We need a six-axis TIG welding robot arm with cold filler wire. Our customers build welding cells and fit the arm into them, about 300 a year. They weld thin stainless and aluminium and want one supplier for the arm, the wire feeding and the torch mounting. It should reach 1,400 mm to the wrist and carry 6 kg at the tool flange, torch included. Every axis should do at least 175°/s, the base should sweep at least 280°, and it has to come back to a point within ±0.1 mm.

It bolts to the customer's column with four M16 on a 224 mm square. When an arm is taken off and put back, the torch must land within 0.5 mm so nobody teaches again. The whole thing with a full spool has to stay under 250 kg, because that's what their hoists lift. Our cabinet runs 220 V servos and feeds 5,050 W of motors, no more. Keep our tool face: 45 H7 register, six M4 on a 56 mm circle. Wire is 1.0 mm on standard 15 kg S300 spools, changed without tools. Current, gas and water arrive in a 28 mm hose pack. Wire and torch must be insulated from the arm. The halls are dusty. If a drive runs away, the three big axes must be caught without breaking anything expensive.

Aim for a factory cost of about €9,000 without cabinet and welding source. We machine, cut and bend sheet, weld, paint and assemble in house, and have regular suppliers for mouldings, forgings, castings of every sort, extrusions, gears, heat treatment and plating.

## Design

**What the stretched arm asks of the shoulder**

The shoulder is sized for the arm stretched level with 6 kg on the flange. The links are 150 mm from the base axis to the shoulder, 570 mm to the elbow, then 190 up and 655 forward to the wrist centre. That gives 150 + 570 + √(190² + 655²) = 1,402 mm.

With estimated link masses, the moment about J2 is 17 × 0.30 + 24.5 × 0.60 + 17 × 0.93 + 5 × 1.33 + 6 × 1.42 = 51 kg m, or about 500 N m. Harness and hoses bring it to about 520, and I allow 550 with the load hung at the arc. A 2 kW motor gives 6.37 N m × 121 × 0.75 = 578 N m. A bigger motor is ruled out: the six motors (1,500, 2,000, 750, 400, 200 and 200 W) already add up to the cabinet's 5,050 W.

**Where 15 kg of wire can ride**

A spool on the elbow would sit close to the feeder. It would also add 15.7 × 9.81 × 0.57 = 88 N m, and 520 + 88 is more than J2 can hold. So the spool sits on the lower arm's hub, centred on the J2 axis, where its weight has no lever. A plastic case keeps dust off the wire. The feeder stands on the elbow, and a conduit loop bridges the J3 joint.

**What goes through the arm and what stays outside**

Wire conduit and cables outside the wrist would catch on fixtures, so J1, J4 and J6 are hollow. Tubes of 36 and 25 mm bore pass through J1 and J4. The J6 tube has a 13 mm bore for the 8 mm conduit and the 3 mm sensor lead. The 28 mm hose pack fits through neither J4 nor J6. Larger hollow reducers would cost money and mass at the end of the arm, so the hose pack runs outside, held by a post on the elbow and a strap on the fork.

**Six drives**

Repeatability calls for reducers with little play and stiff main bearings. I buy cycloidal units for J1 to J4 and strain-wave units for J5 and J6, all with main bearings inside.

- **J1:** no gravity load. Stretched inertia is roughly 70 kg m², so reaching 3.5 rad/s in 0.25 s takes about 980 N m of the 1,200 peak. The motor stands beside the axis to leave the centre free. It drives 22 and 80 teeth ahead of a 32.54:1 reducer, 118.3 overall.
- **J2 and J3:** coaxial motors, 121:1. With the forearm level, J3 holds 17 × 0.365 + 5 × 0.755 + 6 × 0.849 = 15 kg m, about 150 N m. The elbow's own drive and feeder, and a forearm tilted until its weight is furthest out, bring that to about 180, and the load hung at the arc to about 200 of 215.
- **J4:** the motor sits beside the axis with a 20 to 60 tooth belt and a 27:1 unit. The bent wrist with its load asks about 16 N m of 77, or 38 with the load at the arc.
- **J5:** the flange load needs 6 × 9.81 × 0.194 = 11.4 N m and the wrist itself about 5, against 34.
- **J6:** with the load 149 mm off its axis, 8.8 N m against 34.

**A wrist without motors**

A 112 mm long motor on the J5 axis would stand out beside the wrist, where the torch has to get into corners. Both wrist motors therefore lie across the forearm's root. A belt in the right tine drives J5. One in the left tine drives a mitre pair, an upright pinion shaft beside the wire passage, and a 37 to 43 tooth spur pair at J6. That means more parts than a motor on the joint, but the fork stays 204 mm wide over its covers.

**Castings that suit 300 a year and €9,000**

The big links are hollow, with bosses and bearing seats on several sides. Milling them from solid wastes metal, welding them needs jigs and straightening, and 300 a year won't pay for steel dies. Sand casting with cores suits the number and the price.

- **Base:** grey iron. **Turret:** ductile iron, because it carries the lifting eye and takes stop blows. Neither loads J2.
- **Lower arm, elbow, forearm, wrist:** A356-T6. J2 has at most 28 N m to spare, which is only 3 kg at the forearm, and iron weighs 2.6 times as much. The lower arm is an open ribbed casting on a 12 mm back wall, so its ribs need no core.
- **J1 gears:** quenched and tempered 42CrMo4, hobbed last, which saves grinding after hardening. The tooth force is 1,200 / 32.54 / 0.08 = 461 N at peak.
- **Brackets, plates and connector box:** laser-cut sheet, bent where needed. **Pulleys, tubes and flanges:** turned. None needs its own large tool.

Motors, reducers, belts, mitre gears, bearings, connectors, feeder, shock sensor and torch are bought.

**Keeping welding voltage off the arm**

The wire touches a plastic spool, a funnel on a nylon washer, a plastic conduit, and a feeder on an acetal pad with laminate bushes. A phenolic laminate neck separates torch holder and wire nozzle from the shock sensor.

**Catching a runaway axis**

Stops on J1 to J3 lie beyond the software range and are meant to give way before the castings do.

- **J1:** an S355 pin whose 20 mm neck bends.
- **J2:** two steel sleeves, 21 mm outside and 18 inside. Peak torque plus the arm's weight presses with (1,030 + 520) / 0.116 = 13.4 kN, or 203 of S355's 355 MPa at the 20.2 mm foot, so they stand in normal use. In a full-speed hit I expect 29 mm of folding at 18 kN, 520 J, against about 440 J from the arm's motion and fall. The motor's rotor, an estimated 0.0013 kg m² at 4,000 rpm, brings another 110 J. A drive that keeps pushing adds up to 260 J, and a runaway one may not trip at the hit. The sleeves must therefore take 440 + 110 + 260 = 810 J, or 28 kN on average over 29 mm; crush tests have to settle their wall, and the castings and the J2 reducer's main bearings must be checked for the harder blow.
- **J3:** polyurethane pads.

**Cables, assembly and service**

The harness enters by two rear sockets of different size, is gripped in the base and rises through J1. It makes loops for J2 and J3, enters a junction room in the elbow and goes on through J4 to keyed plugs on the forearm.

The turret is built with its J1 drive, lowered onto the base and screwed from below. The J2 drive and lower arm follow. The elbow is built on the bench with both its drives, then goes onto the lower arm and takes the forearm. The wrist rises into the fork and is trapped by the J5 reducer on one side and a bearing cartridge on the other. The wrist motors slide in from the sides, and their belts are tensioned before the covers go on. Pin holes in the links set each axis's zero. The encoder backup cells sit behind a door at the rear.

**Against the brief**

- Reach 1,400 mm: met, 1,402.
- 6 kg at the flange: to be tested. J2 is tightest, at up to 550 of 578 N m with the arm level; a tilted forearm can add some 20, and J3 comes to 200 of 215. The masses are estimates, so both sums must be redone with weighed links. With all 6 kg at the arc, J5 would need 32.7 + 5 N m, over its 34, so the manual must give a load diagram. The wrist leaves 29 N m, which is 5.3 kg at the arc, or all 6 kg up to 0.49 m from the J5 axis.
- 175°/s: met; J5 is slowest at 197.5.
- Base sweep 280°: met, 320.
- ±0.1 mm: to be tested.
- Return within 0.5 mm: to be tested. Two 12 mm dowels stand 256 mm apart in a top plate that we supply for the column. With 0.03 play they would allow about ±0.25 mm at the torch, which leaves nothing for dirt or paint under the foot. The base's dowel holes have half that play, for ±0.13 mm, so one is reamed and the other, a slot, is milled to the plate's measured dowels, and the faces that meet are masked from the paint and oiled; the arm is harder to lower into place.
- Under 250 kg: met, 225 estimated with pedestal plate, wire and welding gear.
- 5,050 W at 220 V: met, with nothing left over.
- Column bolts, tool face and S300 spool: met, with four M16 on a 224 mm square, a 45 H7 register with six M4 on 56 mm, and a 50.3 mm spindle for the spool's 50.5 bore. How our top plate is fixed to the column has yet to be agreed with the buyer.
- Spool change without tools: met, by clip, knob and hand nut. The wire drag must be set again each time.
- Insulation: to be tested.
- Aluminium wire: not shown; pushing soft 1.0 mm wire through the bent wrist has to be tried.
- Dust: to be tested. Seals and covers close the drives, but would leave open a 3 mm slit beside the J4 motor's plate, a 1.5 mm gap round the J4 cable tube and two 8 mm drains under the wrist motors. A foam strip, a felt ring and two plugs close them. The spool case's notch is still open round the wire funnel and needs a rubber lip.
- Runaway stops: missed at J2, 810 J against 520 if the drive pushes on and 550 if it trips; J1 and J3 to be tested, after sums that take in the rotor, a pushing drive and the grey iron round the J1 pin. The J1 pin, J2 sleeves and J3 pads are replaced after a full-speed hit. J4 to J6 have software limits only.
- €9,000: not costed; suppliers' prices and our shop hours must be added up before release. Sand castings, sheet, belts and stock reducers serve it.

The outside hose pack is the main compromise. It winds round the wrist as J6 turns, so programs can't use the full ±320° freely; how far J6 may turn with it must still be worked out. Its slack lies on the floor, with an estimated 0.15 m left in the furthest pose. Someone bringing a spool can trip over it, so it must hang from a spring balancer above the arm, carried by the customer's cell, if the buyer agrees. Its length must be worked out anew and its path checked against the raised forearm.

Not yet in the model that follows:

- Stronger J2 sleeves, hose balancer, the funnel's lip and the top plate's fixing: these hold up its release.

design.py (build123d, millimetres) builds the pieces and their assembly, and ends with product, the parts list, where each made piece names the folder of its shop programs. Its other words: bodies: what moves as one, the first standing still; joins: how the copies of a body hold; joints: a tree, each at 0 in the pose drawn; couples: gears, screws, belts and cables; springs: their two ends; cables: drawn only; order: each copy with the way it comes from, and how far; show: about six seconds of the product at work; stands: false if it is held, hung or bolted down; mounted: what a wall, door or bench holds; yearly: how many are made in a year; spec: the ratings, loads, sizes and flows of such a product; drives: what moves each axis; tools: tool points with their payload; tolerances: datums, sizes and fits that matter, by piece. Part 1 of 6:

FILE: design.py
"""Six-axis TIG welding robot with a hollow forearm and wrist: 1400 mm reach, 6 kg payload."""

import math
from functools import cache
from typing import NamedTuple

from build123d import *


UP, DOWN, FRONT, BACK, LEFT, RIGHT = (0, 0, 1), (0, 0, -1), (-1, 0, 0), (1, 0, 0), (0, -1, 0), (0, 1, 0)
ON_BASE, FROM_TOP = (Align.CENTER, Align.CENTER, Align.MIN), (Align.CENTER, Align.CENTER, Align.MAX)
PITCH = {3: 0.5, 4: 0.7, 5: 0.8, 6: 1, 8: 1.25, 10: 1.5, 12: 1.75, 16: 2}
CLEAR = {3: 3.4, 4: 4.5, 5: 5.5, 6: 6.6, 8: 9, 10: 11, 12: 13.5, 16: 18}
HEAD = {3: 5.5, 4: 7, 5: 8.5, 6: 10, 8: 13, 10: 16, 12: 18, 16: 24}
CLINCH = {4: (5.4, 7.9), 5: (6.4, 8.7)}  # shank and body of a self-clinching nut
STOCK, DRAFT, LEAD_IN = 3, 1.2, 0.5  # machining stock and draft of the castings; chamfer of bores and turned edges
FIT, RUN = 0.04, 0.1  # off the diameter of a spigot; of what turns inside a bought unit
PRESS, SNUG = 0.02, 0.006  # interference of a bearing's seat, from 50 mm and under that
SLIP = 0.03  # over a dowel's diameter, in the piece that comes off it


class Holes(NamedTuple):
    """Like holes. kind: drilled, flat (counterbore, spot face), tapped, reamed, gauge (reamed to its floor, in a jig) or bored; way points out of the metal."""
    points: list
    way: tuple
    d: float
    depth: float
    kind: str = "drilled"
    through: bool = False


def polar(r, angle):
    return r * math.cos(math.radians(angle)), r * math.sin(math.radians(angle))


def spaced(count, start=0):
    return [start + 360 * k / count for k in range(count)]


def ring(circle, angles, centre=(0, 0)):
    return [(centre[0] + u, centre[1] + v) for u, v in (polar(circle / 2, a) for a in angles)]


def on_x(x, spots):
    return [(x, y, z) for y, z in spots]


def on_y(y, spots):
    return [(x, y, z) for x, z in spots]


def on_z(z, spots):
    return [(x, y, z) for x, y in spots]


def plus(a, b, times=1):
    return tuple(p + q * times for p, q in zip(a, b))


def swung(angle, u, v, centre=(0, 0)):
    """The point (u, v) turned about the origin, then counted from centre."""
    return plus(plus(centre, polar(u, angle)), polar(v, angle + 90))


def zero_holes(points, way, depth=8):
    """Mastering holes for 5 mm pins. A gauge sits on two of them in one link, so that it can't swivel, and its third pin enters the other link only at the axis's zero.."""
    return Holes(points, way, 5, depth, "gauge")


PAD_L, PAD_W, PAD_H, PAD_SCREWS, PAD_GRIP = 40, 20, 20, 24, 3  # J3's polyurethane pads
CRUSH_D, CRUSH_BORE, CRUSH_L, CRUSH_FLOOR = 21, 18, 48, 4  # J2's steel sleeves
CRUSH_NECK, CRUSH_BAND = (20.2, 12), (24, 3)  # the thinner foot starts the first fold, and the band keeps the mouth round
OVERRUN = 2  # degrees from the end of an axis's range to its stop
J2_RANGE, J3_RANGE = (-70, 110), (-120, 65)


class Stop(NamedTuple):
    """The place of a stop's pad or sleeve. Its face lies side from the ray at angle about centre, out along that ray and at y; its back is toward back (1 counterclockwise)."""
    centre: tuple
    angle: float
    out: float
    side: float
    y: float
    back: int
    height: float = PAD_H

    def seat(self, out=None, under=0):
        """A point (x, z) in the plane of the seat, or that far under it."""
        return swung(self.angle, self.out if out is None else out, self.side + self.back * (self.height + under), self.centre)

    def way(self):
        return on_y(0, [polar(-self.back, self.angle + 90)])[0]


def pad_holes(stop):
    x, z = stop.seat()
    return Holes([(x, stop.y + s * PAD_SCREWS / 2, z) for s in (-1, 1)], stop.way(), 5, 11, "tapped")


def sleeve_hole(stop):
    return Holes(on_y(stop.y, [stop.seat()]), stop.way(), 6, 14, "tapped")


# ---------------------------------------------------------------- axes
PLATE_W, PLATE_T = 304, 20
SHOULDER_OUT, SHOULDER_UP, ARM_L, ELBOW_UP, FOREARM_L = 150, 490, 570, 190, 655
TURRET_UP = 185
BASE = (0, 0, PLATE_T)
TURRET = plus(BASE, UP, TURRET_UP)
SHOULDER = plus(BASE, (-SHOULDER_OUT, 0, SHOULDER_UP))
ELBOW = plus(SHOULDER, UP, ARM_L)
WRIST = plus(ELBOW, (-FOREARM_L, 0, ELBOW_UP))


# ---------------------------------------------------------------- motors and reducers
class Motor(NamedTuple):
    frame: float
    flange: float
    body: float
    length: float
    cap: float
    pilot: float
    boss: float
    circle: float
    screw: int
    shaft: float
    shaft_l: float
    shoulder: float
    key: float
    sockets: tuple  # power and encoder, from the face


J1_MOTOR = Motor(110, 14, 150, 195, 76, 95, 4, 130, 8, 19, 55, 5, 6, (54, 168))
J2_MOTOR = Motor(130, 14, 132, 170, 74, 110, 4, 145, 8, 22, 32, 5, 6, (95, 151))
J3_MOTOR = Motor(80, 9, 108, 138, 78, 70, 3, 90, 5, 19, 35, 4, 6, (62, 112))
J4_MOTOR = Motor(60, 7, 108, 136, 58, 50, 3, 70, 4, 14, 30, 8, 5, (62, 112))
WRIST_MOTOR = Motor(60, 7, 88, 112, 46, 50, 3, 70, 4, 14, 30, 8, 5, ())
CORNERS = spaced(4, 45)
KEY_OUT, KEY_PLAY, KEY_MOST = {4: 1.5, 5: 2, 6: 2.5}, 0.3, 40  # DIN 6885: how far a key of each width stands out of its shaft, the hub's play over it, and the longest key
SOCKET_D, SOCKET_H, PLUG_D, PLUG_RISE, PLUG_REACH = 26, 16, (38, 34), 50, 58
LEAD_BACK, LEAD_PLUG_RISE, LEAD_PLUG_REACH = 104, 26, 26  # a wrist motor's outlet from its face, and the plug of its leads


class Cycloid(NamedTuple):
    """z = 0 is the case's mounting face, +z the output.."""
    flange: float
    thick: float
    spigot: float
    spigot_l: float
    skirt: float
    skirt_l: float
    carrier: float
    length: float
    pilot: float
    bore: float
    circle: float
    screw: int
    count: int
    out_circle: float
    out_screw: int
    out_angles: list
    crank: float
    sun: float


IN_THREES = [a + b for a in spaced(3, 90) for b in (-30, 0, 30)]
J1_RV = Cycloid(222, 22, 182, 14, 182, 20, 160, 48, 90, 48, 204, 10, 8, 125, 10, spaced(9), 58, 61)
J2_RV = Cycloid(183, 19, 150, 10, 150, 21, 136, 48, 56, 24, 168, 8, 16, 96, 10, IN_THREES, 37, 18)
J3_RV = Cycloid(133, 22, 100, 10, 106, 14, 94, 44, 40, 20, 121, 5, 16, 70, 8, IN_THREES, 26, 14)
J4_RV = Cycloid(147, 18, 84, 8, 118, 14, 100, 38, 46, 31, 134, 6, 8, 72, 8, [-30, 30, 90, 150, 210], 0, 44)
PILOT_L, SPUR_Z, SPUR_T = 5, -8, 8  # output pilot; the spur gears on the crankshafts
CARRIER_PIN = (10, 24)  # clocks the J2 and J3 carriers to the lower arm and shares their torque
J4_PIN, J4_PIN_HOLE = (6, 18), (6.1, 8)  # the forearm's dowel, and the J4 carrier's hole for it, a slip fit: the pilot centres, the dowel only clocks
O_CORD, O_GROOVE, O_WIDE = 2, 1.6, 2.8
BACKLASH = 0.04  # in modules, off each wheel's teeth
J1_RATIO, J2_RATIO, J3_RATIO, J4_RATIO, WAVE_RATIO = 32.54, 121, 121, 27, 80


def case_spots(rv, centre=(0, 0)):
    return ring(rv.circle, spaced(rv.count, 180 / rv.count), centre)


def carrier_spots(rv, centre=(0, 0)):
    return ring(rv.out_circle, rv.out_angles, centre)


def pin_spot(rv, centre=(0, 0)):
    return ring(rv.out_circle, [-90], centre)


# ---------------------------------------------------------------- base, from its underside
FOOT_W, FOOT_H, FOOT_R, BOLT_SQUARE = 286, 26, 30, 224
DRUM_D, BASE_H, DRUM_WALL, DRUM_COVE, DUCT_BLEND = 254, 161, 16, 8, 25
DECK_Z, DECK_T = TURRET_UP - J1_RV.length, 20
DUCT_W, DUCT_H, DUCT_END, DUCT_WALL = 184, 156, 194, 12
BOX_W, BOX_TOP, BOX_BOTTOM, BOX_FRONT, BOX_END, BOX_T, BOX_R = 200, 160, 8, 180, 264, 2, 6
BOX_SCREW_Z, RIM_X, RIM_CHAMFER = (40, 128), 166, BOX_R  # the box slips over the duct's rim
J1_STOP_X, J1_STOP_D, J1_STOP_IN, J1_STOP_H, J1_COLLAR_H, J1_NECK_D, J1_NECK_R = 139, 30, 60, 56, 3, 20, 3
J1_SLEEVE_D, J1_SLEEVE_BORE, J1_SLEEVE_L = 35, 19, 47
J1_STOP_BOSS, J1_STOP_BLOCK, J1_STOP_W = (116, 162), (117, 176), 76  # the pin's seat, from x to x over and under the duct's roof
BASE_PIN, BASE_PIN_Y, BASE_PIN_OUT = (12, 30), 128, 12  # two dowels locate the robot, one in a hole and one in a slot
LUG_X, LUG_W, LUG_OUT, LUG_Z = -8, 80, 136, 138
BOLT_SPOTS = [(x * BOLT_SQUARE / 2, y * BOLT_SQUARE / 2) for x in (-1, 1) for y in (-1, 1)]
BOLT_SEAT = FOOT_H - 2
PLATE_HOLES = Holes(on_z(PLATE_T, BOLT_SPOTS), UP, 16, PLATE_T, "tapped", True)
PLATE_PINS = Holes(on_z(PLATE_T, [(0, s * BASE_PIN_Y) for s in (-1, 1)]), UP, BASE_PIN[0], PLATE_T, "reamed", True)
BASE_PIN_HOLE = Holes([(0, -BASE_PIN_Y, 0)], DOWN, BASE_PIN[0] + SLIP / 2, BASE_PIN_OUT + 2, "reamed")  # half the usual play, reamed to the measured dowels; foot and plate are masked from the paint where they meet
BASE_BOLTS = Holes(on_z(0, BOLT_SPOTS), DOWN, CLEAR[16], FOOT_H, through=True)
BASE_BOLT_SEATS = Holes(on_z(FOOT_H + 4, BOLT_SPOTS), UP, 32, FOOT_H + 4 - BOLT_SEAT, "flat")
BASE_PILOT = Holes([(0, 0, DECK_Z)], UP, J1_RV.pilot, DECK_T + STOCK + 1, "bored", True)
BASE_CARRIER = Holes(on_z(DECK_Z, carrier_spots(J1_RV)), UP, CLEAR[10], DECK_T + STOCK, through=True)
BASE_CARRIER_SEATS = Holes(on_z(DECK_Z - DECK_T - 5, carrier_spots(J1_RV)), DOWN, 20, 5, "flat")
BASE_DRAINS = Holes(on_z(DECK_Z - 2, ring(194, CORNERS)), UP, 8, DECK_T + STOCK, through=True)  # of the trough; the milling fixture uses them too
BASE_STOP = Holes([(J1_STOP_X, 0, BASE_H)], UP, J1_STOP_D, J1_STOP_IN + 3, "bored", True)  # through, so that a bent pin can be driven out
BASE_ZERO = zero_holes([(0, DRUM_D / 2 - 2, BASE_H - 11), (0, DRUM_D / 2, 60)], RIGHT)
DUCT_FLOOR, RELIEF_X, RELIEF_Z, RELIEF_SCREWS = 14, 150, 46, (-24, 66)  # the strain relief in the duct
RELIEF_CABLES = {"power trunk": (54, 14), "J1 power": (38, 8), "J2 power": (26, 8), "J1 encoder": (15, 6), "J2 encoder": (5, 6), "signal trunk": (-9, 12)}  # y and diameter
BASE_RELIEF_HOLES = Holes(on_z(0, [(RELIEF_X, y) for y in RELIEF_SCREWS]), DOWN, CLEAR[5], DUCT_FLOOR, through=True)
BASE_RELIEF_SEATS = Holes(BASE_RELIEF_HOLES.points, DOWN, 10, 6, "flat")
BASE_LUG_HOLES = Holes(on_y(-LUG_OUT - 1, [(LUG_X + x, LUG_Z) for x in (-26, 26)]), LEFT, 10, 12, "tapped")
BASE_EARTH = Holes([(DUCT_END, DUCT_W / 2 - 3, 84)], BACK, 6, 11, "tapped")  # on a face that is left bare
BASE_BOX_HOLES = [Holes(on_y(s * (BOX_W / 2 - BOX_T), [((BOX_FRONT + DUCT_END) / 2, z) for z in BOX_SCREW_Z]), (0, s, 0), 5, 9, "tapped") for s in (-1, 1)]

# Rear panel, the battery door and two heavy-duty sockets that can't be mixed up: size 16B for power (screws 103 x 32) and 10B for signals (83 x 32)
PANEL_X, PANEL_TAB, PANEL_GAP = BOX_END - 2, 22, 0.5
PANEL_SCREW_X = PANEL_X - 14
SOCKETS, SOCKET_CUTS, SOCKET_SCREWS, SOCKET_LEVERS = [(70, 84), (8, 84)], [(35, 86), (35, 65)], [(32, 103), (32, 83)], 57
DOOR_AT, DOOR_W, DOOR_H, DOOR_CUT, DOOR_SCREWS = (-57, 84), 70, 136, (58, 110), (40, 124)
BOARD_W, BOARD_L, BOARD_T, BOARD_UP, BOARD_SCREWS, BOARD_LIFT = 56, 44, 1.6, 30, (48, 36), 6
HOLDER_W, HOLDER_L, HOLDER_H, HOLDER_UP, CELL_STEP = 52, 57, 14.6, -23, 16

# ---------------------------------------------------------------- turret, from the J1 case's face
TURRET_D, TURRET_H, J1_FACE = 240, 118, 120
J1_MODULE, J1_WHEEL_TEETH, J1_PINION_TEETH, J1_MOTOR_ANGLE = 2, 80, 22, -34
J1_AT = polar(J1_MODULE * (J1_WHEEL_TEETH + J1_PINION_TEETH) / 2, J1_MOTOR_ANGLE)
GEAR_ROOM_D, GEAR_ROOM_H, WHEEL_Z, WHEEL_W, WHEEL_BORE, WHEEL_CIRCLE = 176, 92, 73, 16, 62, 76
J1_BEARING, J1_SEAL = (55, 72, 9), (42, 62, 7)  # bore, outside, width
TUBE_D, TUBE_BORE, TUBE_FLANGE, TUBE_CIRCLE, TUBE_SPIGOT, TUBE_L = 42, 36, 70, 58, 9, 179
LEDGE_X, LEDGE_OUT, LEDGE_Z = (22, 148), 122, 60
LEDGE_PAD = (90, 84, 92, 36)  # x, z, length, height
CHEEK = (-SHOULDER_OUT, SHOULDER_UP - TURRET_UP)
CHEEK_D, CHEEK_LEFT, CHEEK_RIGHT, J2_SEAT = 196, -50, 27, 2
CHEEK_RECESS_D, CHEEK_PAD, CHEEK_RIB, CHEEK_RIB_STEP = 176, 136, 4, 36
LEG = [(63, -150, -46, -7, 46), (118, -156, -35, -11, 42), (160, -175, -33, -21, 34), (205, -202, -37, -36, 25), (245, -222, -44, -42, 23), (285, -232, -62, -42, 23)]  # z, x0, x1, y0, y1
LEG_POCKET = [(-138, 132, 10), (-54, 132, 10), (-54, 222, 10), (-158, 184, 10)]  # in its back
EYE_W, EYE_TOP, EYE_Y, EYE_Z, EYE_D, EYE_COVE = 38, 142, (-4, 28), 123, 16, 8  # the eye is also J2's forward stop, and takes its mastering pin
DOG_W, DOG_H, DOG_OUT, TURRET_BLEND = 38, 36, 146, 6
J2_SEAL, J3_SEAL = (34, 48, 7), (30, 42, 7)
SWEEP_R, SWEEP_Y = 155, 4  # room behind the leg for the lower arm's stop finger
J2_BACK_STOP = Stop(CHEEK, -6, 166, 0, 70, -1, CRUSH_L)  # on the horn, under the anvil on the arm's flank
HORN_Y, HORN_FOOT, HORN_KNEE, HORN_SEAT_Y = (-8, 86), (-36, 135), 212, 56
BRACKET_ANGLE, BRACKET_OUT, BRACKET_Z, BRACKET_RISE = 25, 90, 116, 76  # the trunks' clamp on the drum's roof
CLAMP_SCREWS, CLAMP_H = 64, 24
BRACKET_AT, BRACKET_SPOTS = swung(BRACKET_ANGLE, BRACKET_OUT, CLAMP_H / 2), [(-25, 0), (-42, 0)]
TURRET_PILOT = Holes([(0, 0, 0)], DOWN, J1_RV.spigot, J1_RV.spigot_l + 2, "bored")
TURRET_CASE = Holes(on_z(0, case_spots(J1_RV)), DOWN, 10, 21, "tapped")
TURRET_BEARING = Holes([(0, 0, GEAR_ROOM_H - 3)], DOWN, J1_BEARING[1] + 0.03, J1_BEARING[2] + 3, "bored")  # the ring slides in behind the wheel, and is set in retaining compound
TURRET_SEAL = Holes([(0, 0, GEAR_ROOM_H + J1_BEARING[2])], DOWN, J1_SEAL[1], 25, "bored", True)
TURRET_J1_PILOT = Holes([(*J1_AT, J1_FACE)], UP, J1_MOTOR.pilot, J1_MOTOR.boss + 1, "bored")
TURRET_PINION_ROOM = Holes([(*J1_AT, J1_FACE)], UP, 56, J1_FACE - WHEEL_Z + 5, "flat")
TURRET_SHAFT_ROOM = Holes([(*J1_AT, J1_FACE - TURRET_PINION_ROOM.depth)], UP, J1_MOTOR.shaft + 5, 6, "flat")
TURRET_J1_SCREWS = Holes(on_z(J1_FACE, ring(J1_MOTOR.circle, CORNERS, J1_AT)), UP, 8, 13, "tapped")
CHEEK_ROOM = Holes(on_y(CHEEK_RIGHT, [CHEEK]), RIGHT, J2_RV.flange + 2, CHEEK_RIGHT - J2_SEAT, "flat")
CHEEK_PILOT = Holes(on_y(J2_SEAT, [CHEEK]), RIGHT, J2_RV.spigot, 20, "bored")
CHEEK_CASE = Holes(on_y(J2_SEAT, case_spots(J2_RV, CHEEK)), RIGHT, J2_RV.screw, 18, "tapped")
HORN_HOLES = sleeve_hole(J2_BACK_STOP)
TURRET_BRACKET_HOLES = Holes(on_z(BRACKET_Z, [swung(BRACKET_ANGLE - 90, *p, BRACKET_AT) for p in BRACKET_SPOTS]), UP, 6, 13, "tapped")
TURRET_ZERO = zero_holes([(0, TURRET_D / 2, 12)], RIGHT, 6)
CHEEK_MOTOR_PILOT = Holes(on_y(CHEEK_LEFT, [CHEEK]), LEFT, J2_MOTOR.pilot, J2_MOTOR.boss + 1, "bored")
CHEEK_SEAL = Holes(on_y(CHEEK_LEFT + CHEEK_MOTOR_PILOT.depth, [CHEEK]), LEFT, J2_SEAL[1], 26, "bored", True)
CHEEK_SCREWS = Holes(on_y(CHEEK_LEFT, ring(J2_MOTOR.circle, CORNERS, CHEEK)), LEFT, 8, 14, "tapped")
CHEEK_EYE = Holes(on_y(EYE_Y[1], [(CHEEK[0], CHEEK[1] + EYE_Z)]), RIGHT, EYE_D, EYE_Y[1] - EYE_Y[0], "reamed", True)
LEDGE_HOLES = Holes(on_y(-LEDGE_OUT - 6, [(LEDGE_PAD[0] + x, LEDGE_PAD[1]) for x in (-23, 23)]), LEFT, 8, 12, "tapped")
J1_GREASE = Holes([(-DOG_OUT, 0, DOG_H / 2 + 3)], FRONT, 8, 12, "tapped")
J2_GREASE = Holes([(CHEEK[0] - CHEEK_D / 2, -22, CHEEK[1])], FRONT, 8, 12, "tapped")
J1_PORTS = Holes(on_z(TURRET_H, [(-20, -70), (34, 68)]), UP, 8, TURRET_H - GEAR_ROOM_H, "tapped", True)  # vent and outlet of the grease, plugged; the milling fixture uses them too
J2_DRAIN = Holes([(CHEEK[0] + CHEEK_D / 2, -22, CHEEK[1])], BACK, 8, 12, "tapped")
GREASE_WAYS = [Holes(J1_GREASE.points, FRONT, 6, 62), *(Holes(h.points, h.way, 5, 38) for h in (J2_GREASE, J2_DRAIN))]

# ---------------------------------------------------------------- lower arm, from the J2 axis
HUB_D, TOP_HUB_D, WAIST_W, ARM_BLEND = 184, 156, 122, 190
ARM_BACK, ARM_PARTING, ARM_FLOOR = 112, 104, 100
ARM_BOW = [(33, -100), (33, 40), (38, 145), (53, 205), (65, 270), (69, 333), (66, 397), (55, 462), (46, 530), (45, 660)]  # y, z of the ribbed face
HUB_FACE, J2_OUT, J3_OUT, HUB_WEB = 30, J2_SEAT + J2_RV.length, 42, 22
HUB_POCKET_D, TOP_POCKET_D, NECK_POCKET, NECK_FLOOR = 128, 98, (-44, 44, 82, 136), 52
BAY, RIB = 55, 8  # the pockets' corners lie on the ribs' middles, as (x, z)
ARM_BAYS = [[(-BAY, 140), (BAY, 140), (BAY, 180), (-BAY, 180)], [(-BAY, 180), (BAY, 180), (BAY, 194), (0, 248), (-BAY, 194)], [(0, 248), (BAY, 290), (-BAY, 290)], [(-BAY, 332), (BAY, 332), (0, 368)],
            [(0, 388), (BAY, 442), (BAY, 454), (-BAY, 454), (-BAY, 442)], [(-BAY, 454), (BAY, 454), (BAY, 486), (-BAY, 486)]]
ARM_SIDE_BAYS = [[(BAY, 194), (BAY, 290), (0, 248)], [(BAY - 5, 335), (BAY - 5, 437), (0, 388), (0, 368)]]
MIDDLE_BAY, MIDDLE_FLOOR = (-40, 40, 294, 328), 90  # shallower and narrower than the others: it has the eye, and no slanted rib
BAY_ARCS = (156, 98)  # the end bays keep this far from the J2 and the J3 axis
CRESCENT, CRESCENT_Y, TOP_PAD_R, TOP_PAD_W = (106, 138, 20), 31, (70, 90), 72  # raised arcs beside the hubs: radii, and half the first one's angle
HARNESS_Z = (350, 420)
SPOOL_CIRCLE = 150
TOP_HUB = (0, ARM_L)
# Stops of J2 and J3
J2_FRONT_STOP = Stop((0, 0), 90 - J2_RANGE[1] - OVERRUN, 116, -EYE_W / 2, 18, -1, CRUSH_L)  # on the finger, which meets the turret's eye
FINGER_Y, FINGER_R, FINGER_TIP, LOBE_Y, LOBE_R = 7, CHEEK_D / 2 + 4, SWEEP_R - 3, 44, 107
FINGER = [(56, -STOCK), (32, 16), (140, 70), (FINGER_TIP, -STOCK)]  # along its seat, and under it
FINGER_GUSSET, GUSSET_Y = [(80, -106), (50, 4), (136, 4)], 37
FINGER_POCKET = [(36, -93, 7), (52, -114, 7), (73, -104, 7), (71, -68, 7)]  # cored from the back, as (x, z, radius)
ANVIL_ANGLE, ANVIL_R, ANVIL_Y, ANVIL_BACK = J2_BACK_STOP.angle - J2_RANGE[0] + OVERRUN, (148, 183), 56, (56, 190)
J3_BACK_ANGLE, J3_LUG_HALF, J3_STOP_R, J3_STOP_Y = 123, 22, 95, 66
J3_STOPS = [Stop((0, 0), J3_BACK_ANGLE + (1 - back) * J3_LUG_HALF, J3_STOP_R, 0, J3_STOP_Y, back) for back in (1, -1)]  # on the two faces of the elbow's lug
LOBE_ANGLE, NOTCH_ANGLE, NOTCH_Y = J3_STOPS[0].angle + J3_RANGE[0] - OVERRUN, J3_STOPS[1].angle + J3_RANGE[1] + OVERRUN, J3_STOP_Y + PAD_L / 2 + 3
FINGER_HOLES = sleeve_hole(J2_FRONT_STOP)
ARM_J2_ROOM = Holes([(0, HUB_FACE, 0)], LEFT, J2_RV.skirt + 4, J2_OUT - HUB_FACE, "flat")
ARM_J2_RING = Holes([(0, J2_OUT, 0)], LEFT, J2_RV.pilot + 2 * O_WIDE, O_GROOVE, "flat")
ARM_J3_RING = Holes([(0, J3_OUT, ARM_L)], LEFT, J3_RV.pilot + 2 * O_WIDE, O_GROOVE, "flat")
ARM_J2_PILOT = Holes([(0, J2_OUT + O_GROOVE, 0)], LEFT, J2_RV.pilot, PILOT_L + 1 - O_GROOVE, "bored")
ARM_J3_PILOT = Holes([(0, J3_OUT + O_GROOVE, ARM_L)], LEFT, J3_RV.pilot, PILOT_L + 1 - O_GROOVE, "bored")
ARM_J2_HOLES = Holes(on_y(J2_OUT, carrier_spots(J2_RV)), LEFT, CLEAR[10], HUB_WEB + STOCK, through=True)
ARM_J3_HOLES = Holes(on_y(J3_OUT, carrier_spots(J3_RV, TOP_HUB)), LEFT, CLEAR[8], HUB_WEB + STOCK, through=True)
ARM_J2_SEATS = Holes(on_y(J2_OUT + HUB_WEB + 5, carrier_spots(J2_RV)), RIGHT, 22, 5, "flat")
ARM_J3_SEATS = Holes(on_y(J3_OUT + HUB_WEB + 5, carrier_spots(J3_RV, TOP_HUB)), RIGHT, 17, 5, "flat")
ARM_PULLERS = [Holes(on_y(y + HUB_WEB + STOCK, ring(rv.out_circle, (30, 150), c)), RIGHT, 8, HUB_WEB + 2 * STOCK, through=True) for y, rv, c in ((J2_OUT, J2_RV, (0, 0)), (J3_OUT, J3_RV, TOP_HUB))]  # for the milling fixture, and to drive the carriers out
ARM_PINS = [Holes(on_y(y, pin_spot(rv, c)), LEFT, CARRIER_PIN[0] + SLIP, CARRIER_PIN[1] / 2 + 2, "reamed") for y, rv, c in ((J2_OUT, J2_RV, (0, 0)), (J3_OUT, J3_RV, TOP_HUB))]
ARM_J2_ZERO = Holes([(0, CRESCENT_Y, EYE_Z)], LEFT, EYE_D, 11, "gauge")  # in line with the turret's eye at J2's zero
J3_ZERO_Z = 22
ARM_J3_ZERO = zero_holes([(math.sqrt(TOP_HUB_D ** 2 / 4 - J3_ZERO_Z ** 2), 58, ARM_L + J3_ZERO_Z)], BACK)
ARM_EYE = Holes([(0, ARM_BACK, 310)], RIGHT, 25, ARM_BACK - MIDDLE_FLOOR + 1, through=True)
ARM_SPOOL_HOLES = Holes(on_y(ARM_BACK, ring(SPOOL_CIRCLE, CORNERS)), RIGHT, 6, 14, "tapped")
ARM_CLAMP_HOLES = Holes(on_y(ARM_BACK, [(s * CLAMP_SCREWS / 2, z) for z in HARNESS_Z for s in (-1, 1)]), RIGHT, 5, 7, "tapped")

# Plastic wire spool S300 to ISO 544 (bore from 50.5, 100 to 103 wide) in its case, on the lower arm's hub
SPOOL_PLATE_D, SPOOL_PLATE_T, OUTLET_ANGLE, OUTLET_OUT, OUTLET_SIDE, OUTLET_W = 176, 5, 55, 164, 108, 40
CASE_Y, CASE_D, CASE_H, CASE_STEP, CASE_WALL, CASE_HOLE, CASE_CIRCLE = 135, 332, 76, 12, 2.4, 66, 88
CASE_TURN = round(math.degrees(math.asin(OUTLET_SIDE / (CASE_D / 2 - 3))))  # brings the case's outlet into the wire's way
SPOOL_D, SPOOL_W, SPOOL_BORE, SPOOL_Y, WINDING_D, FELT_T, FELT_SQUEEZE = 300, 100, 50.5, 153, 270, 3, 0.4
OUTLET_Y = SPOOL_Y + SPOOL_W / 2  # the wire leaves from the middle of the winding
FUNNEL_L, FUNNEL_HUB, FUNNEL_D, FUNNEL_MOUTH, FUNNEL_THROAT, FUNNEL_FLARE, FUNNEL_BLEND = 39, (20, 14), 14, 12.5, 5, 40, 16
SPINDLE_Y, SPINDLE_FLANGE, SPINDLE_CIRCLE, SPINDLE_THREAD, SPINDLE_FLAT = ARM_BACK + SPOOL_PLATE_T, 105, 76, 30, 13
DRAG_WASHER_Y, DRAG_WASHER_T = SPOOL_Y + SPOOL_W + FELT_T - FELT_SQUEEZE, 2
SPRING_D, SPRING_WIRE, SPRING_COILS, SPRING_FREE, SPRING_FITTED = 50, 3, 2, 34, 18  # 62 N, for a wire pull of about 7 N
SPOOL_NUT_D, SPOOL_NUT_T, SPOOL_NUT_HUB, SPOOL_NUT_Y = 70, 5, 16, DRAG_WASHER_Y + DRAG_WASHER_T + SPRING_FITTED

# ---------------------------------------------------------------- elbow, from the J3 axis
ELBOW_D, ELBOW_LEFT, ELBOW_RIGHT, J3_FACE, J3_SEAT = 156, -65, 38, -68, J3_OUT - J3_RV.length
STRUT_RIGHT, J3_LUG_R = ELBOW_RIGHT - 2, (82, 108)  # the rim and the cover's seat stand proud of the strut's right face
SHELF_Z, CHIN, NECK_X = 77, (-227, 77, 95), (-158, -122)
J4_FACE, J4_BACK, J4_FLANGE_D, J4_HUB_D, J4_BOSS_D, J4_WALL = -163, -120, 176, 132, 90, 11
BELT_PITCH, BELT_W, J4_BELT_W, BELT_BACK, PITCH_LINE = 5, 9, 15, 1.7, 0.57  # HTD 5M
MOTOR_TEETH, J4_TEETH, J5_TEETH = 20, 60, 30
GROOVE_R, GROOVE_DEEP, GROOVE_FLARE, GROOVE_TIP = 1.6, 2.2, 6, 0.5  # the HTD 5M groove
PULLEY_HUB_D, PULLEY_HUB_L, J4_MOTOR_HUB_L, PULLEY_RIM, BELT_PLAY = 28, 9, 8, 1.5, 1.5
PULLEY_FACE, J4_PULLEY_FACE = BELT_W + BELT_PLAY, J4_BELT_W + BELT_PLAY
PULLEY_L, J4_MOTOR_PULLEY_L = PULLEY_HUB_L + PULLEY_RIM + PULLEY_FACE, J4_MOTOR_HUB_L + PULLEY_RIM + J4_PULLEY_FACE
BELT_AT, J4_BELT_AT = WRIST_MOTOR.shoulder + PULLEY_L - PULLEY_FACE / 2, J4_MOTOR.shoulder + J4_MOTOR_PULLEY_L - J4_PULLEY_FACE / 2  # from the motor's face
J4_CENTRES, J4_ANGLE = 75.8, 196  # belt 365 long
J4_AT = plus((0, ELBOW_UP), polar(J4_CENTRES, J4_ANGLE))
J4_AXIS = (0, ELBOW_UP)
J4_PLATE_T, J4_PLATE_EDGE, J4_TENSION, J4_HUB, J4_HUB_CIRCLE = 6, -38, 2.5, (38, 58), 48  # the motor's plate slides that far each way
J4_PULLEY_X = J4_BACK + J4_PLATE_T - J4_BELT_AT - J4_PULLEY_FACE / 2 - PULLEY_RIM
COLLAR_D, COLLAR_L, COLLAR_WEB, COLLAR_SPIGOT = 184, 44, 8, 100
LINER_D, LINER_BORE, LINER_FLANGE = 29, 25, J4_RV.pilot - 0.1
J4_FELT = (LINER_D, 44, 3)  # keeps dust out of the belt's room, round the cable tube
POST_X, POST_Y, POST_W, POST_T, POST_TOP, POST_REACH, POST_CLAMP = -141, 90, 25, 8, 492, 265, 205
JUNCTIONS = [(-128, 47), (-158, 53)]
JUNCTION_SCREWS = [(-187, 66), (-122, 18), (-134, 72)]
LEAD_HOLES = [(-122, 49), (-86, 42)]
FEEDER_SCREWS, FEEDER_PAD_T = [(-45, -48), (40, -48)], 3
BUSH_D, BUSH_FLANGE, BUSH_T = 11, 24, 3
J4_PLATE_SPOTS, J4_COVER_SPOTS = [(-83, 206), (-58, 220), (-89, 134.5), (-52, 133)], ring(J4_HUB_D - 14, [-48, 30, 95], J4_AXIS)
ELBOW_ROOM = Holes([(0, ELBOW_RIGHT, 0)], RIGHT, J3_RV.flange + 2, ELBOW_RIGHT - J3_SEAT, "flat")
ELBOW_PILOT = Holes([(0, J3_SEAT, 0)], RIGHT, J3_RV.spigot, 19, "bored")
ELBOW_CASE = Holes(on_y(J3_SEAT, case_spots(J3_RV)), RIGHT, 5, 15, "tapped")
ELBOW_COVER_HOLES = Holes(on_y(ELBOW_RIGHT, JUNCTION_SCREWS), RIGHT, 4, 14, "tapped")
LUG_HOLES = [pad_holes(stop) for stop in J3_STOPS]
ELBOW_ZERO = zero_holes([(ELBOW_D / 2, y, J3_ZERO_Z) for y in (25, -45)], BACK, 6)
ELBOW_POST_HOLES = Holes(on_y(POST_Y, [(POST_X, ELBOW_UP + z) for z in (-14, 14)]), RIGHT, 6, 14, "tapped")
ELBOW_MOTOR_PILOT = Holes([(0, J3_FACE, 0)], LEFT, J3_MOTOR.pilot, J3_MOTOR.boss + 1, "bored")
ELBOW_SEAL = Holes([(0, J3_FACE + ELBOW_MOTOR_PILOT.depth, 0)], LEFT, J3_SEAL[1], 22, "bored", True)
ELBOW_SCREWS = Holes(on_y(J3_FACE, ring(J3_MOTOR.circle, CORNERS)), LEFT, 5, 13, "tapped")
ELBOW_LEADS = Holes(on_y(ELBOW_LEFT, LEAD_HOLES), LEFT, 18, 11, through=True)
ELBOW_SPARE = Holes(on_y(ELBOW_LEFT, [(-153, 58), (-70, 58), (-98, 3)]), LEFT, 6, 5, "tapped")
ELBOW_COLLAR_PILOT = Holes(on_x(J4_FACE, [J4_AXIS]), FRONT, COLLAR_SPIGOT, 5, "bored")
ELBOW_J4_CASE = Holes(on_x(J4_FACE, case_spots(J4_RV, J4_AXIS)), FRONT, 6, 13.5, "tapped")
ELBOW_PLATE_HOLES = Holes(on_x(J4_BACK, J4_PLATE_SPOTS), BACK, 4, 12, "tapped")
ELBOW_J4_COVER_HOLES = Holes(on_x(J4_BACK, J4_COVER_SPOTS), BACK, 4, 8, "tapped")
ELBOW_SIGHT = Holes([(J4_BACK + J4_PLATE_T - J4_BELT_AT, J4_AT[0] - J4_BOSS_D / 2, J4_AT[1])], LEFT, 6, 22, "tapped", True)  # to look at the J4 belt; plugged
ELBOW_FEEDER_HOLES = Holes(on_z(SHELF_Z, FEEDER_SCREWS), UP, 8, 17, "tapped")
ELBOW_RISER = Holes([(-96, 8, SHELF_Z)], UP, 23, 14, through=True)
J3_GREASE = Holes([(ELBOW_D / 2, -30, 0)], BACK, 8, 12, "tapped")
J3_DRAIN = Holes([(0, -30, -ELBOW_D / 2)], DOWN, 8, 12, "tapped")
J3_GREASE_WAYS = [Holes(h.points, h.way, 5, 36) for h in (J3_GREASE, J3_DRAIN)]

# ---------------------------------------------------------------- forearm, from the wrist centre
ROOT_X = FOREARM_L + J4_FACE - COLLAR_WEB - J4_RV.length
ROOT_D, ROOT_T, ROOT_BOSS_X, ROOT_BOSS_D = 184, 26, 404, 96
SIDE, COVER_SEAT, LEFT_GAP, RIGHT_GAP, CROTCH_X = 85, 88, -65, 50, 234
ROOF_Z, ROOM_W, ROOM_X, ROOM_Z = -25, 114, (243, 404), (-108, -31)
# Outlines as circles (x, z, radius), counterclockwise; a negative radius is a hollow bend
LEFT_TINE = [(0, 0, 50), (262, 82, 200), (358, -58, 60), (421, -47, 8), (421, 35, 8), (160, 432, -400)]
RIGHT_TINE = [(0, 0, 63), (262, 82, 200), (358, -58, 60), (421, -47, 8), (421, 35, 8), (175, 436, -400)]
LEFT_COVER = [(0, 0, 49), (262, 83, 200), (356, -59, 58), (368, -42, 45), (240, 309, -300)]
RIGHT_COVER = [(0, 0, 62), (262, 83, 200), (356, -59, 58), (368, -42, 45), (250, 314, -300)]
TINE_HOLLOW = [(62, -62, 8), (212, -98, 8), (212, 22, 8), (62, 38, 8)]  # in the right tine's inner face
RIM_W, LEFT_FLOOR, RIGHT_FLOOR, PLATE_SEAT = 12, 75, 69, 66
COVER_FLANGE, COVER_H, COVER_WALL = 5, 14, 4
LEFT_COVER_SCREWS = [(-43, 0), (52, 33), (191, 7), (324, 0), (47, -57.5), (185, -97), (325, -111)]
RIGHT_COVER_SCREWS = [(-56, 0), (52, 46), (191, 15), (324, 2), (47, -67.5), (185, -99), (325, -111)]
J6_CENTRES, J6_ANGLE, J5_CENTRES, J5_ANGLE = 350, -10.5, 287.4, -13  # belts 800 and 700 long
J6_AT, J5_AT = polar(J6_CENTRES, J6_ANGLE), polar(J5_CENTRES, J5_ANGLE)
MOTOR_PLATE_T, MOTOR_PLATE_SCREWS, WINDOW = 5, [(-43, -18), (-43, 18), (43, 0)], (68, 63)
MOTOR_PLATE = [(-46, -26, 6), (26, -26, 6), (45, 0, 7), (26, 26, 6), (-46, 26, 6)]
J5_SEAT, J5_FLANGE, J5_SPIGOT, J5_CIRCLE, J5_OUT, J5_OUT_D, J5_OUT_CIRCLE, J5_PILOT = 62, 92, 76, 84, 42, 68, 58, 40
J5_HUB, J5_HUB_CIRCLE, J5_PULLEY_Y = (22, 38), 30, 84
J5_BEARING, J5_BEARING_Y = (50, 65, 7), -67
STRAP_X, STRAP_Z, STRAP_W, STRAP_T, STRAP_TOP, STRAP_LEAN, STRAP_PIN = -77, 9, 25, 6, 128, 8, 8
ROOT_SEAT_Z = ROOF_Z + 0.4
J5_OUT_ANGLES, J5_PIN, J5_ZERO_Z = spaced(12, -45)[:10], ring(J5_OUT_CIRCLE, [-90]), -56
J5_DOWEL = (4, 12)  # pressed into the wrist housing, and a slip fit in the reducer's output
LEAD_LOOP, LEAD_SOCKET_D, LEAD_SOCKET_FLAT, LEAD_SOCKET_Y = 26.5, 17, 7.7, 32  # each wrist motor's leads go round its cap to a socket in a plate on the roof
LEAD_SOCKET_SPOTS = [(J5_AT[0] + LEAD_LOOP, -LEAD_SOCKET_Y), (J6_AT[0] - LEAD_LOOP, LEAD_SOCKET_Y)]
SOCKET_PLATE_X, SOCKET_PLATE_W, SOCKET_PLATE_SPOTS = (290, 334), 94, [(328, -30), (298, -10), (296, 30), (326, 10)]
LEAD_CLAMP_X, LEAD_CLAMP_SCREWS = 372, 42  # holds the harness between J4's twist and the plugs
ROOT_PILOT = Holes([(ROOT_X, 0, 0)], BACK, J4_RV.pilot, PILOT_L + 3, "bored")
ROOT_WAY = Holes([(ROOT_X, 0, 0)], BACK, LINER_BORE, ROOT_X - ROOT_BOSS_X + STOCK, through=True)
ROOT_HOLES = Holes(on_x(ROOT_X, carrier_spots(J4_RV)), BACK, CLEAR[8], ROOT_X - ROOT_BOSS_X + STOCK, through=True)
ROOT_DOWEL_HOLE = Holes(on_x(ROOT_X, pin_spot(J4_RV)), BACK, J4_PIN[0], 2 * J4_PIN[0], "reamed")  # the dowel is pressed in here, so the reducer's bearings take no press force
TINE_BEARING = Holes([(0, -LEFT_FLOOR, 0)], LEFT, J5_BEARING[1] + 0.03, LEFT_FLOOR + LEFT_GAP, "bored", True)  # in line with the pilot; the ring finds its place and is set in retaining compound
TINE_ROOM = Holes([(0, RIGHT_FLOOR, 0)], RIGHT, J5_FLANGE + 2, RIGHT_FLOOR - J5_SEAT, "flat")
TINE_PILOT = Holes([(0, J5_SEAT, 0)], RIGHT, J5_SPIGOT, J5_SEAT - RIGHT_GAP + 4, "bored", True)
TINE_CASE = Holes(on_y(J5_SEAT, ring(J5_CIRCLE, spaced(12, 15))), RIGHT, 4, J5_SEAT - RIGHT_GAP + 4, "tapped", True)
TINE_COVER_HOLES = [Holes(on_y(s * COVER_SEAT, spots), (0, s, 0), 4, 10, "tapped") for s, spots in ((-1, LEFT_COVER_SCREWS), (1, RIGHT_COVER_SCREWS))]
TINE_PLATE_HOLES = [Holes(on_y(s * PLATE_SEAT, [plus(c, p) for p in MOTOR_PLATE_SCREWS]), (0, s, 0), 4, 11, "tapped") for s, c in ((-1, J6_AT), (1, J5_AT))]
ROOF_HOLES = Holes(on_z(ROOT_SEAT_Z, LEAD_SOCKET_SPOTS), UP, 24, ROOT_SEAT_Z - ROOM_Z[1], through=True)  # each passes a socket with its collar
ROOF_PLATE_HOLES = Holes(on_z(ROOT_SEAT_Z, SOCKET_PLATE_SPOTS), UP, 4, ROOF_HOLES.depth, "tapped", True)
ROOF_CLAMP_HOLES = ROOF_PLATE_HOLES._replace(points=on_z(ROOT_SEAT_Z, [(LEAD_CLAMP_X, s * LEAD_CLAMP_SCREWS / 2) for s in (-1, 1)]))
BELLY_DRAINS = Holes([(x, y, ROOM_Z[0]) for x, y, _ in ROOF_HOLES.points], UP, 8, 12, through=True)  # the milling fixture uses them too; plugged afterwards, through the roof's holes above them
ROOT_ZERO = zero_holes([(ROOT_X - 12, ROOT_D / 2, 0)], RIGHT)
TINE_ZERO = zero_holes([(0, COVER_SEAT, J5_ZERO_Z)], RIGHT, COVER_SEAT - RIGHT_GAP + 2)._replace(through=True)  # one pin goes through it into the wrist
PORT_SPOTS = [(62, 14), (95, -48), (205, -78), (228, -12), (372, -17)]  # for the milling fixture's screws, plugged afterwards
TINE_PORTS = Holes(on_y(RIGHT_FLOOR, PORT_SPOTS), RIGHT, 6, RIGHT_FLOOR + LEFT_FLOOR, through=True)
STRAP_HOLE = Holes([(STRAP_X, COVER_SEAT, STRAP_Z)], RIGHT, CLEAR[6], 20, through=True)
STRAP_SEAT = Holes([(STRAP_X, COVER_SEAT - 22, STRAP_Z)], LEFT, 13, 3, "flat")
STRAP_DOWEL = Holes(on_y(COVER_SEAT, [plus((STRAP_X, STRAP_Z), polar(STRAP_PIN, 90 - STRAP_LEAN))]), RIGHT, 4, 7, "reamed")  # keeps the strap from turning

# ---------------------------------------------------------------- wrist and flange, from the wrist centre
COLUMN_W, COLUMN_Y, COLUMN_TOP, COLUMN_FACE = 70, (-61, -19), 62, -63
WEB_D, WEB_W, WEB_Y = 74, 56, 29
WRIST_FOOT, WRIST_FOOT_T, WRIST_FOOT_D, WIRE_WAY = -114, 13, 92, 16.25
SPUR_MODULE, PINION_TEETH, J6_TEETH, SPUR_W, SPUR_FLOOR = 1, 37, 43, 8, -126
SHAFT_Y = -SPUR_MODULE * (PINION_TEETH + J6_TEETH) / 2
MITRE_MODULE, MITRE_TEETH, MITRE_BACK, MITRE_BORE, MITRE_PIN = 1.25, 20, 21, 8, 17.3
TOP_BEARING, TOE_BEARING, INPUT_BEARING, FAR_BEARING, INPUT_SEAL = (10, 30, 9), (6, 13, 5), (10, 26, 8), (6, 15, 5), (18, 24, 4)
FAR_BEARING_Y, COLUMN_BOSS_D = -26, 70
MITRE_SHIM, END_FLOAT = (22, 30, 0.3), 1  # the shim is picked from 0.1 to 0.5 to set the mitres' mesh; room behind each floating ring
CARTRIDGE_PILOT, CARTRIDGE_CIRCLE, CARTRIDGE_L = 30, 42, 13
RING_D, RING_H = 133, 20
RING_Z = WRIST_FOOT - RING_H
FOOT_SCREWS = [(-42, -36), (42, -36), (-36, 14), (36, 14)]
FOOT_DOWELS = [(-31, -8), (31, -8)]
J6_CASE_SPOTS, J6_SPIGOT, J6_SHAFT, J6_BORE = ring(86, [-50, -15, 50, 130, 195, 230]), 60, 25, 17
J6_OUT_BORE = 22  # of the reducer's output: it leaves the hollow shaft's end bare for an anvil
J6_SEAL = (J6_SHAFT, 32, 4)  # keeps the gears' grease out of the wire's way
J6_CASE, J6_OUT_D, J6_LENGTH, J6_OUT_CIRCLE, J6_PILOT = ((98, 11), (104, 32)), 90, 48, 72, 50
FLANGE_D, FLANGE_T, FLANGE_REGISTER, FLANGE_CIRCLE = 88, 12, 45, 56
FLANGE_Z = RING_Z - J6_LENGTH - FLANGE_T
ADAPTER_D, ADAPTER_T = 74, 13
TOOL_PIN, TOOL_PIN_ANGLE = (4, 24), 15  # clocks adapter and sensor to the flange
TOOL_PIN_AT = ring(FLANGE_CIRCLE, [TOOL_PIN_ANGLE])
SENSOR_Z = FLANGE_Z - ADAPTER_T
WRIST_SHAFT_ROOM = Holes([(0, SHAFT_Y, WRIST_FOOT)], DOWN, 27.5, 15 - WRIST_FOOT, "flat")

WRIST_LEAD_BORE = Holes([(0, SHAFT_Y, WRIST_FOOT)], DOWN, TOP_BEARING[1] + 1.5, -MITRE_BACK - TOP_BEARING[2] - 1 - WRIST_FOOT, "flat")
WRIST_BEARING = Holes([(0, SHAFT_Y, WRIST_FOOT + WRIST_LEAD_BORE.depth)], DOWN, TOP_BEARING[1] + 0.03, TOP_BEARING[2] + 1 + MITRE_SHIM[2], "bored")  # the ring slides in against the shim, and is set in retaining compound
WRIST_WAY = Holes([(0, 0, WRIST_FOOT)], DOWN, WIRE_WAY, 32, through=True)
WRIST_SEAL = Holes(WRIST_WAY.points, DOWN, J6_SEAL[1], J6_SEAL[2], "bored")
WRIST_SEAL_RELIEF = Holes(WRIST_WAY.points, DOWN, WRIST_SHAFT_ROOM.d, J6_SEAL[2] + 3, "flat")
WRIST_FOOT_HOLES = Holes(on_z(WRIST_FOOT, FOOT_SCREWS), DOWN, CLEAR[5], WRIST_FOOT_T + 1, through=True)
WRIST_FOOT_SEATS = Holes(on_z(WRIST_FOOT + WRIST_FOOT_T + 2, FOOT_SCREWS), UP, 12, 4, "flat")
WRIST_DOWELS = Holes(on_z(WRIST_FOOT, FOOT_DOWELS), DOWN, 4, 7, "reamed")
WRIST_PILOT = Holes([(0, J5_OUT, 0)], RIGHT, J5_PILOT, J5_OUT - WEB_Y + STOCK, "bored", True)
WRIST_WEB_HOLES = Holes(on_y(J5_OUT, ring(J5_OUT_CIRCLE, J5_OUT_ANGLES)), RIGHT, CLEAR[4], J5_OUT - WEB_Y + STOCK, through=True)
WRIST_PIN = Holes(on_y(J5_OUT, J5_PIN), RIGHT, J5_DOWEL[0], 2 * J5_DOWEL[0], "reamed")
WRIST_ZERO = zero_holes([(0, J5_OUT, J5_ZERO_Z)], RIGHT)._replace(kind="reamed")
WRIST_KEY_WAYS = Holes(on_y(COLUMN_FACE, ring(J5_OUT_CIRCLE, J5_OUT_ANGLES)), LEFT, 5, COLUMN_Y[1] - COLUMN_FACE, through=True)  # for a straight driver to the web's screws
WRIST_FAR_FACE = Holes([(0, SHAFT_Y, 0)], LEFT, 20, FAR_BEARING_Y - SHAFT_Y, "flat")
WRIST_FAR_SEAT = Holes([(0, FAR_BEARING_Y, 0)], LEFT, FAR_BEARING[1] + 0.01, FAR_BEARING[2] + END_FLOAT, "bored")  # the ring floats
WRIST_CARTRIDGE = Holes([(0, COLUMN_FACE, 0)], LEFT, CARTRIDGE_PILOT, SHAFT_Y - COLUMN_FACE, "bored")
WRIST_CARTRIDGE_HOLES = Holes(on_y(COLUMN_FACE, ring(CARTRIDGE_CIRCLE, CORNERS)), LEFT, 3, 8, "tapped")
J6_GREASE = Holes([(0, COLUMN_Y[0], -92)], LEFT, 8, 8, "tapped", True)
J6_OUTLET = Holes([(0, SHAFT_Y, COLUMN_TOP)], UP, 8, 12, "tapped")  # open while greasing, so that the grease rises past the mitres and leaves here
J6_OUTLET_WAY = Holes(J6_OUTLET.points, UP, 5, COLUMN_TOP - 15, through=True)
RING_ZERO_X = 20
RING_ZERO = zero_holes([(s * RING_ZERO_X, math.sqrt(RING_D ** 2 / 4 - RING_ZERO_X ** 2), RING_H / 2) for s in (-1, 1)], RIGHT)
FLANGE_ZERO = zero_holes([(0, FLANGE_D / 2, FLANGE_T / 2)], RIGHT)
RING_FOOT_HOLES = Holes(on_z(RING_H, FOOT_SCREWS), UP, 5, 11, "tapped")
RING_DOWELS = Holes(on_z(RING_H, FOOT_DOWELS), UP, 4, 7, "reamed")
RING_CASE_HOLES = Holes(on_z(RING_H, J6_CASE_SPOTS), UP, CLEAR[4], RING_H, through=True)
RING_CASE_SEATS = Holes(on_z(RING_H, J6_CASE_SPOTS), UP, 8, 8, "flat")
RING_PINION_ROOM = Holes([(0, SHAFT_Y, RING_H)], UP, 41, WRIST_FOOT - SPUR_FLOOR, "flat")
RING_BEARING = Holes([(0, SHAFT_Y, SPUR_FLOOR - RING_Z)], UP, TOE_BEARING[1] + 0.01, TOE_BEARING[2] + END_FLOAT, "bored")  # the ring floats: the top bearing alone locates the pinion shaft

# ---------------------------------------------------------------- torch and wire guide, from the wrist centre
TORCH_X, TORCH_D, TORCH_TOP, TORCH_END, CUP_END, TIP_Z = -149, 27, -315, -481, -524, -535
STUB_D, NECK_L, BAND_D, BAR_Z, BAR_D, BAR_L, BAR_THREAD = 26, 20, 34, -326, 10, 90, 22
BAR_PIN, BAR_PIN_IN = (3, 20), 5.5  # a cross pin through each clamp's tail keeps the torch from turning
NOZZLE_AT, NOZZLE_LEAN, NOZZLE_L = (-6, 0, -339), 23, 74
# The guide stands back from the arc, its eye aimed at the electrode's tip. The neck liner is a piece of its own that slides in the conduit, and the nozzle's thumb screw clamps it.
# To weld, the clamp is slid down to z = -466, the link hung straight down and the eye turned to 29 degrees; the liner is drawn out by 105, until its end is 15 from the pool.
GUIDE_Z, LINK_ANGLE, LINK_L, LINK_W, LINK_T, WIRE_ANGLE = -424, -23, 54, 12, 8, 48
LINER_STOWED = 155  # of the neck liner, inside the conduit


class Clamp(NamedTuple):
    """A slit collar: the ears lie toward +x, the tail toward -x."""
    bore: float
    outside: float
    height: float
    ear: float
    screw: int
    tail: float
    tail_y: tuple


BAR_CLAMP = Clamp(STUB_D, 36, 20, 32, 5, 44, (-10, 10))
TORCH_CLAMP = Clamp(TORCH_D, 36, 20, 32, 5, 38, (-10, 10))
GUIDE_CLAMP = Clamp(TORCH_D, 35, 10, 31, 4, 38, (-4, 4))
EAR_W, SLIT = 16, 2
LINK_PIVOT = (TORCH_X + GUIDE_CLAMP.tail - 6, GUIDE_CLAMP.tail_y[0] - LINK_T / 2, GUIDE_Z)
HOSE_D, CONDUIT_D, WIRE_LINER_D = 28, 8, 4


# ================================================================ sketches and features that the pieces share
def at(point, way=UP, turn=0):
    """A place whose z axis points along way, turned about it."""
    return Plane(point, x_dir=(0, 1, 0) if way[0] and not way[2] else (1, 0, 0) if not way[0] else (way[2], 0, -way[0]), z_dir=way).location * Rot(0, 0, turn)


def side_plane(y):
    """x to the right and z up, looking at the robot's left side."""
    return Plane.XZ.offset(-y)


def outline(circles, inset=0):
    """A face bounded by arcs of the circles (u, v, r) and the tangents between them."""
    circles = [(Vector(u, v), r - inset) for u, v, r in circles]
    spans = []
    for (a, r), (b, s) in zip(circles, circles[1:] + circles[:1]):
        normal = (b - a).normalized().rotate(Axis.Z, -math.degrees(math.acos((r - s) / (b - a).length)))
        spans.append((a + normal * r, b + normal * s))
    edges = []
    for (before, start), (end, after) in zip(spans[-1:] + spans, spans):
        if (end - start).length > 1e-6:
            edges.append(Edge.make_tangent_arc(start, (start - before).normalized(), end))
        edges.append(Edge.make_line(end, after))
    return Face(Wire(edges))


def rounded(corners):
    """The circles that round a counterclockwise polygon's corners (u, v, r)."""
    circles = []
    for before, (u, v, r), after in zip(corners[-1:] + corners, corners, corners[1:] + corners[:1]):
        a, b = ((Vector(p[:2]) - Vector(u, v)).normalized() for p in (before, after))
        centre = Vector(u, v) + (a + b).normalized() * (r / math.sin(math.acos(a.dot(b)) / 2))
        circles.append((centre.X, centre.Y, r if b.cross(a).Z > 0 else -r))
    return circles


def oblong(u0, u1, v0, v1, r):
    return [(u0 + r, v0 + r, r), (u1 - r, v0 + r, r), (u1 - r, v1 - r, r), (u0 + r, v1 - r, r)]


def grid(size, centre=(0, 0)):
    return [plus(centre, (u * size[0] / 2, v * size[1] / 2)) for u in (-1, 1) for v in (-1, 1)]


def broken(profile, size=LEAD_IN):
    """A turned section (d, z), counterclockwise, as (r, z) with its square outer edges chamfered."""
    points, section = [Vector(d / 2, z) for d, z in profile], []
    for before, p, after in zip(points[-1:] + points, points, points[1:] + points[:1]):
        a, b = before - p, after - p
        if size and p.X and abs(a.dot(b)) < 1e-6 and b.cross(a).Z > 0 and min(a.length, b.length) > 1.1:
            section += [p + a.normalized() * size, p + b.normalized() * size]
        else:
            section.append(p)
    return [(p.X, p.Y) for p in section]


def turned(profile, size=LEAD_IN, place=Location(), mode=Mode.ADD):
    """Revolves a section (d, z) about the z axis of place."""
    section = Face(Wire.make_polygon([(r, 0, z) for r, z in broken(profile, size)])).moved(place)
    revolve(section, Axis.Z.located(place), mode=mode)


def cut(*groups):
    """Holes; threads are plain, with the tap drill three pitches deeper, and bores have a lead-in."""
    for h in groups:
        with Locations(*[at(p, h.way) for p in h.points]):
            with Locations((0, 0, 1)):
                Cylinder(h.d / 2, h.depth + 1 + h.through, align=FROM_TOP, mode=Mode.SUBTRACT)
            if h.kind == "tapped" and not h.through:
                Cylinder(tap_drill(h.d) / 2, h.depth + 3 * PITCH[h.d], align=FROM_TOP, mode=Mode.SUBTRACT)
            if h.kind == "reamed" and not h.through:
                Cylinder(h.d / 2 - 0.1, h.depth + 1, align=FROM_TOP, mode=Mode.SUBTRACT)
            if h.kind == "bored":
                Cone(h.d / 2, h.d / 2 + LEAD_IN, LEAD_IN, align=FROM_TOP, mode=Mode.SUBTRACT)


def o_groove(d, z):
    """For an O-ring on a spigot that goes into a bore of that diameter."""
    turned([(d - 2 * O_GROOVE, z - O_WIDE / 2), (d + 1, z - O_WIDE / 2), (d + 1, z + O_WIDE / 2), (d - 2 * O_GROOVE, z + O_WIDE / 2)], 0, mode=Mode.SUBTRACT)


def tap_drill(d):
    return round(d - PITCH[d] + 0.01, 1)


def faced(point, way, sketch, height=8):
    """Takes the stock off a cast face."""
    extrude(sketch.moved(at(point, way)), height, dir=way, mode=Mode.SUBTRACT)


def grown(plane, face, amount, angle=DRAFT, mode=Mode.ADD):
    """An outline on a plane, drawn along its normal (or against it) with draft."""
    prism = Solid.extrude(face, (0, 0, amount))
    walls = [f for f in prism.faces() if abs(f.normal_at().Z) < 0.5]
    add(plane * prism.draft(walls, Plane.XY, math.copysign(angle, amount)), mode=mode)


def drafted(face, left, right, mode=Mode.ADD, angle=DRAFT, parting=0):
    """A side outline (x, z) drawn both ways from the parting."""
    with BuildPart() as block:
        grown(side_plane(parting), face, parting - left, angle)
        grown(side_plane(parting), face, parting - right, angle)
    add(block.part, mode=mode)


def disc(d, centre=(0, 0)):
    return Face(Wire.make_circle(d / 2, Plane((*centre, 0))))


def edges_at(part, axis, value):
    """The edges that lie in the plane square to axis."""
    k = "XYZ".index(axis)
    return [e for e in part.edges() if all(abs(tuple(e @ t)[k] - value) < 1e-3 for t in (0, 0.3, 0.6, 1))]


def gear_face(module, teeth, backlash):
    """Involute teeth at 20 degrees, 2.25 modules deep, one of them on +x."""
    pitch, involute = module * teeth / 2, lambda a: math.tan(a) - a
    base, root, tip = pitch * math.cos(math.radians(20)), pitch - 1.25 * module, pitch + module
    half = lambda r: math.degrees((math.pi * module - 2 * backlash) / (4 * pitch) + involute(math.radians(20)) - involute(math.acos(min(base / r, 1))))
    low = max(base, root)
    radii = [low + (tip - low) * k / 4 for k in range(5)]
    edges = []
    for a in spaced(teeth):
        rise, fall = ([polar(r, a + s * half(r)) for r in radii[::-s]] for s in (-1, 1))
        foot, next_foot = polar(root, a + half(low)), polar(root, a + 360 / teeth - half(low))
        edges += [Edge.make_spline(rise), Edge.make_three_point_arc(rise[-1], polar(tip, a), fall[0]), Edge.make_spline(fall), Edge.make_three_point_arc(foot, polar(root, a + 180 / teeth), next_foot)]
        if low > root:
            edges += [Edge.make_line(polar(root, a - half(low)), rise[0]), Edge.make_line(fall[-1], foot)]
    return Face(Wire(edges))
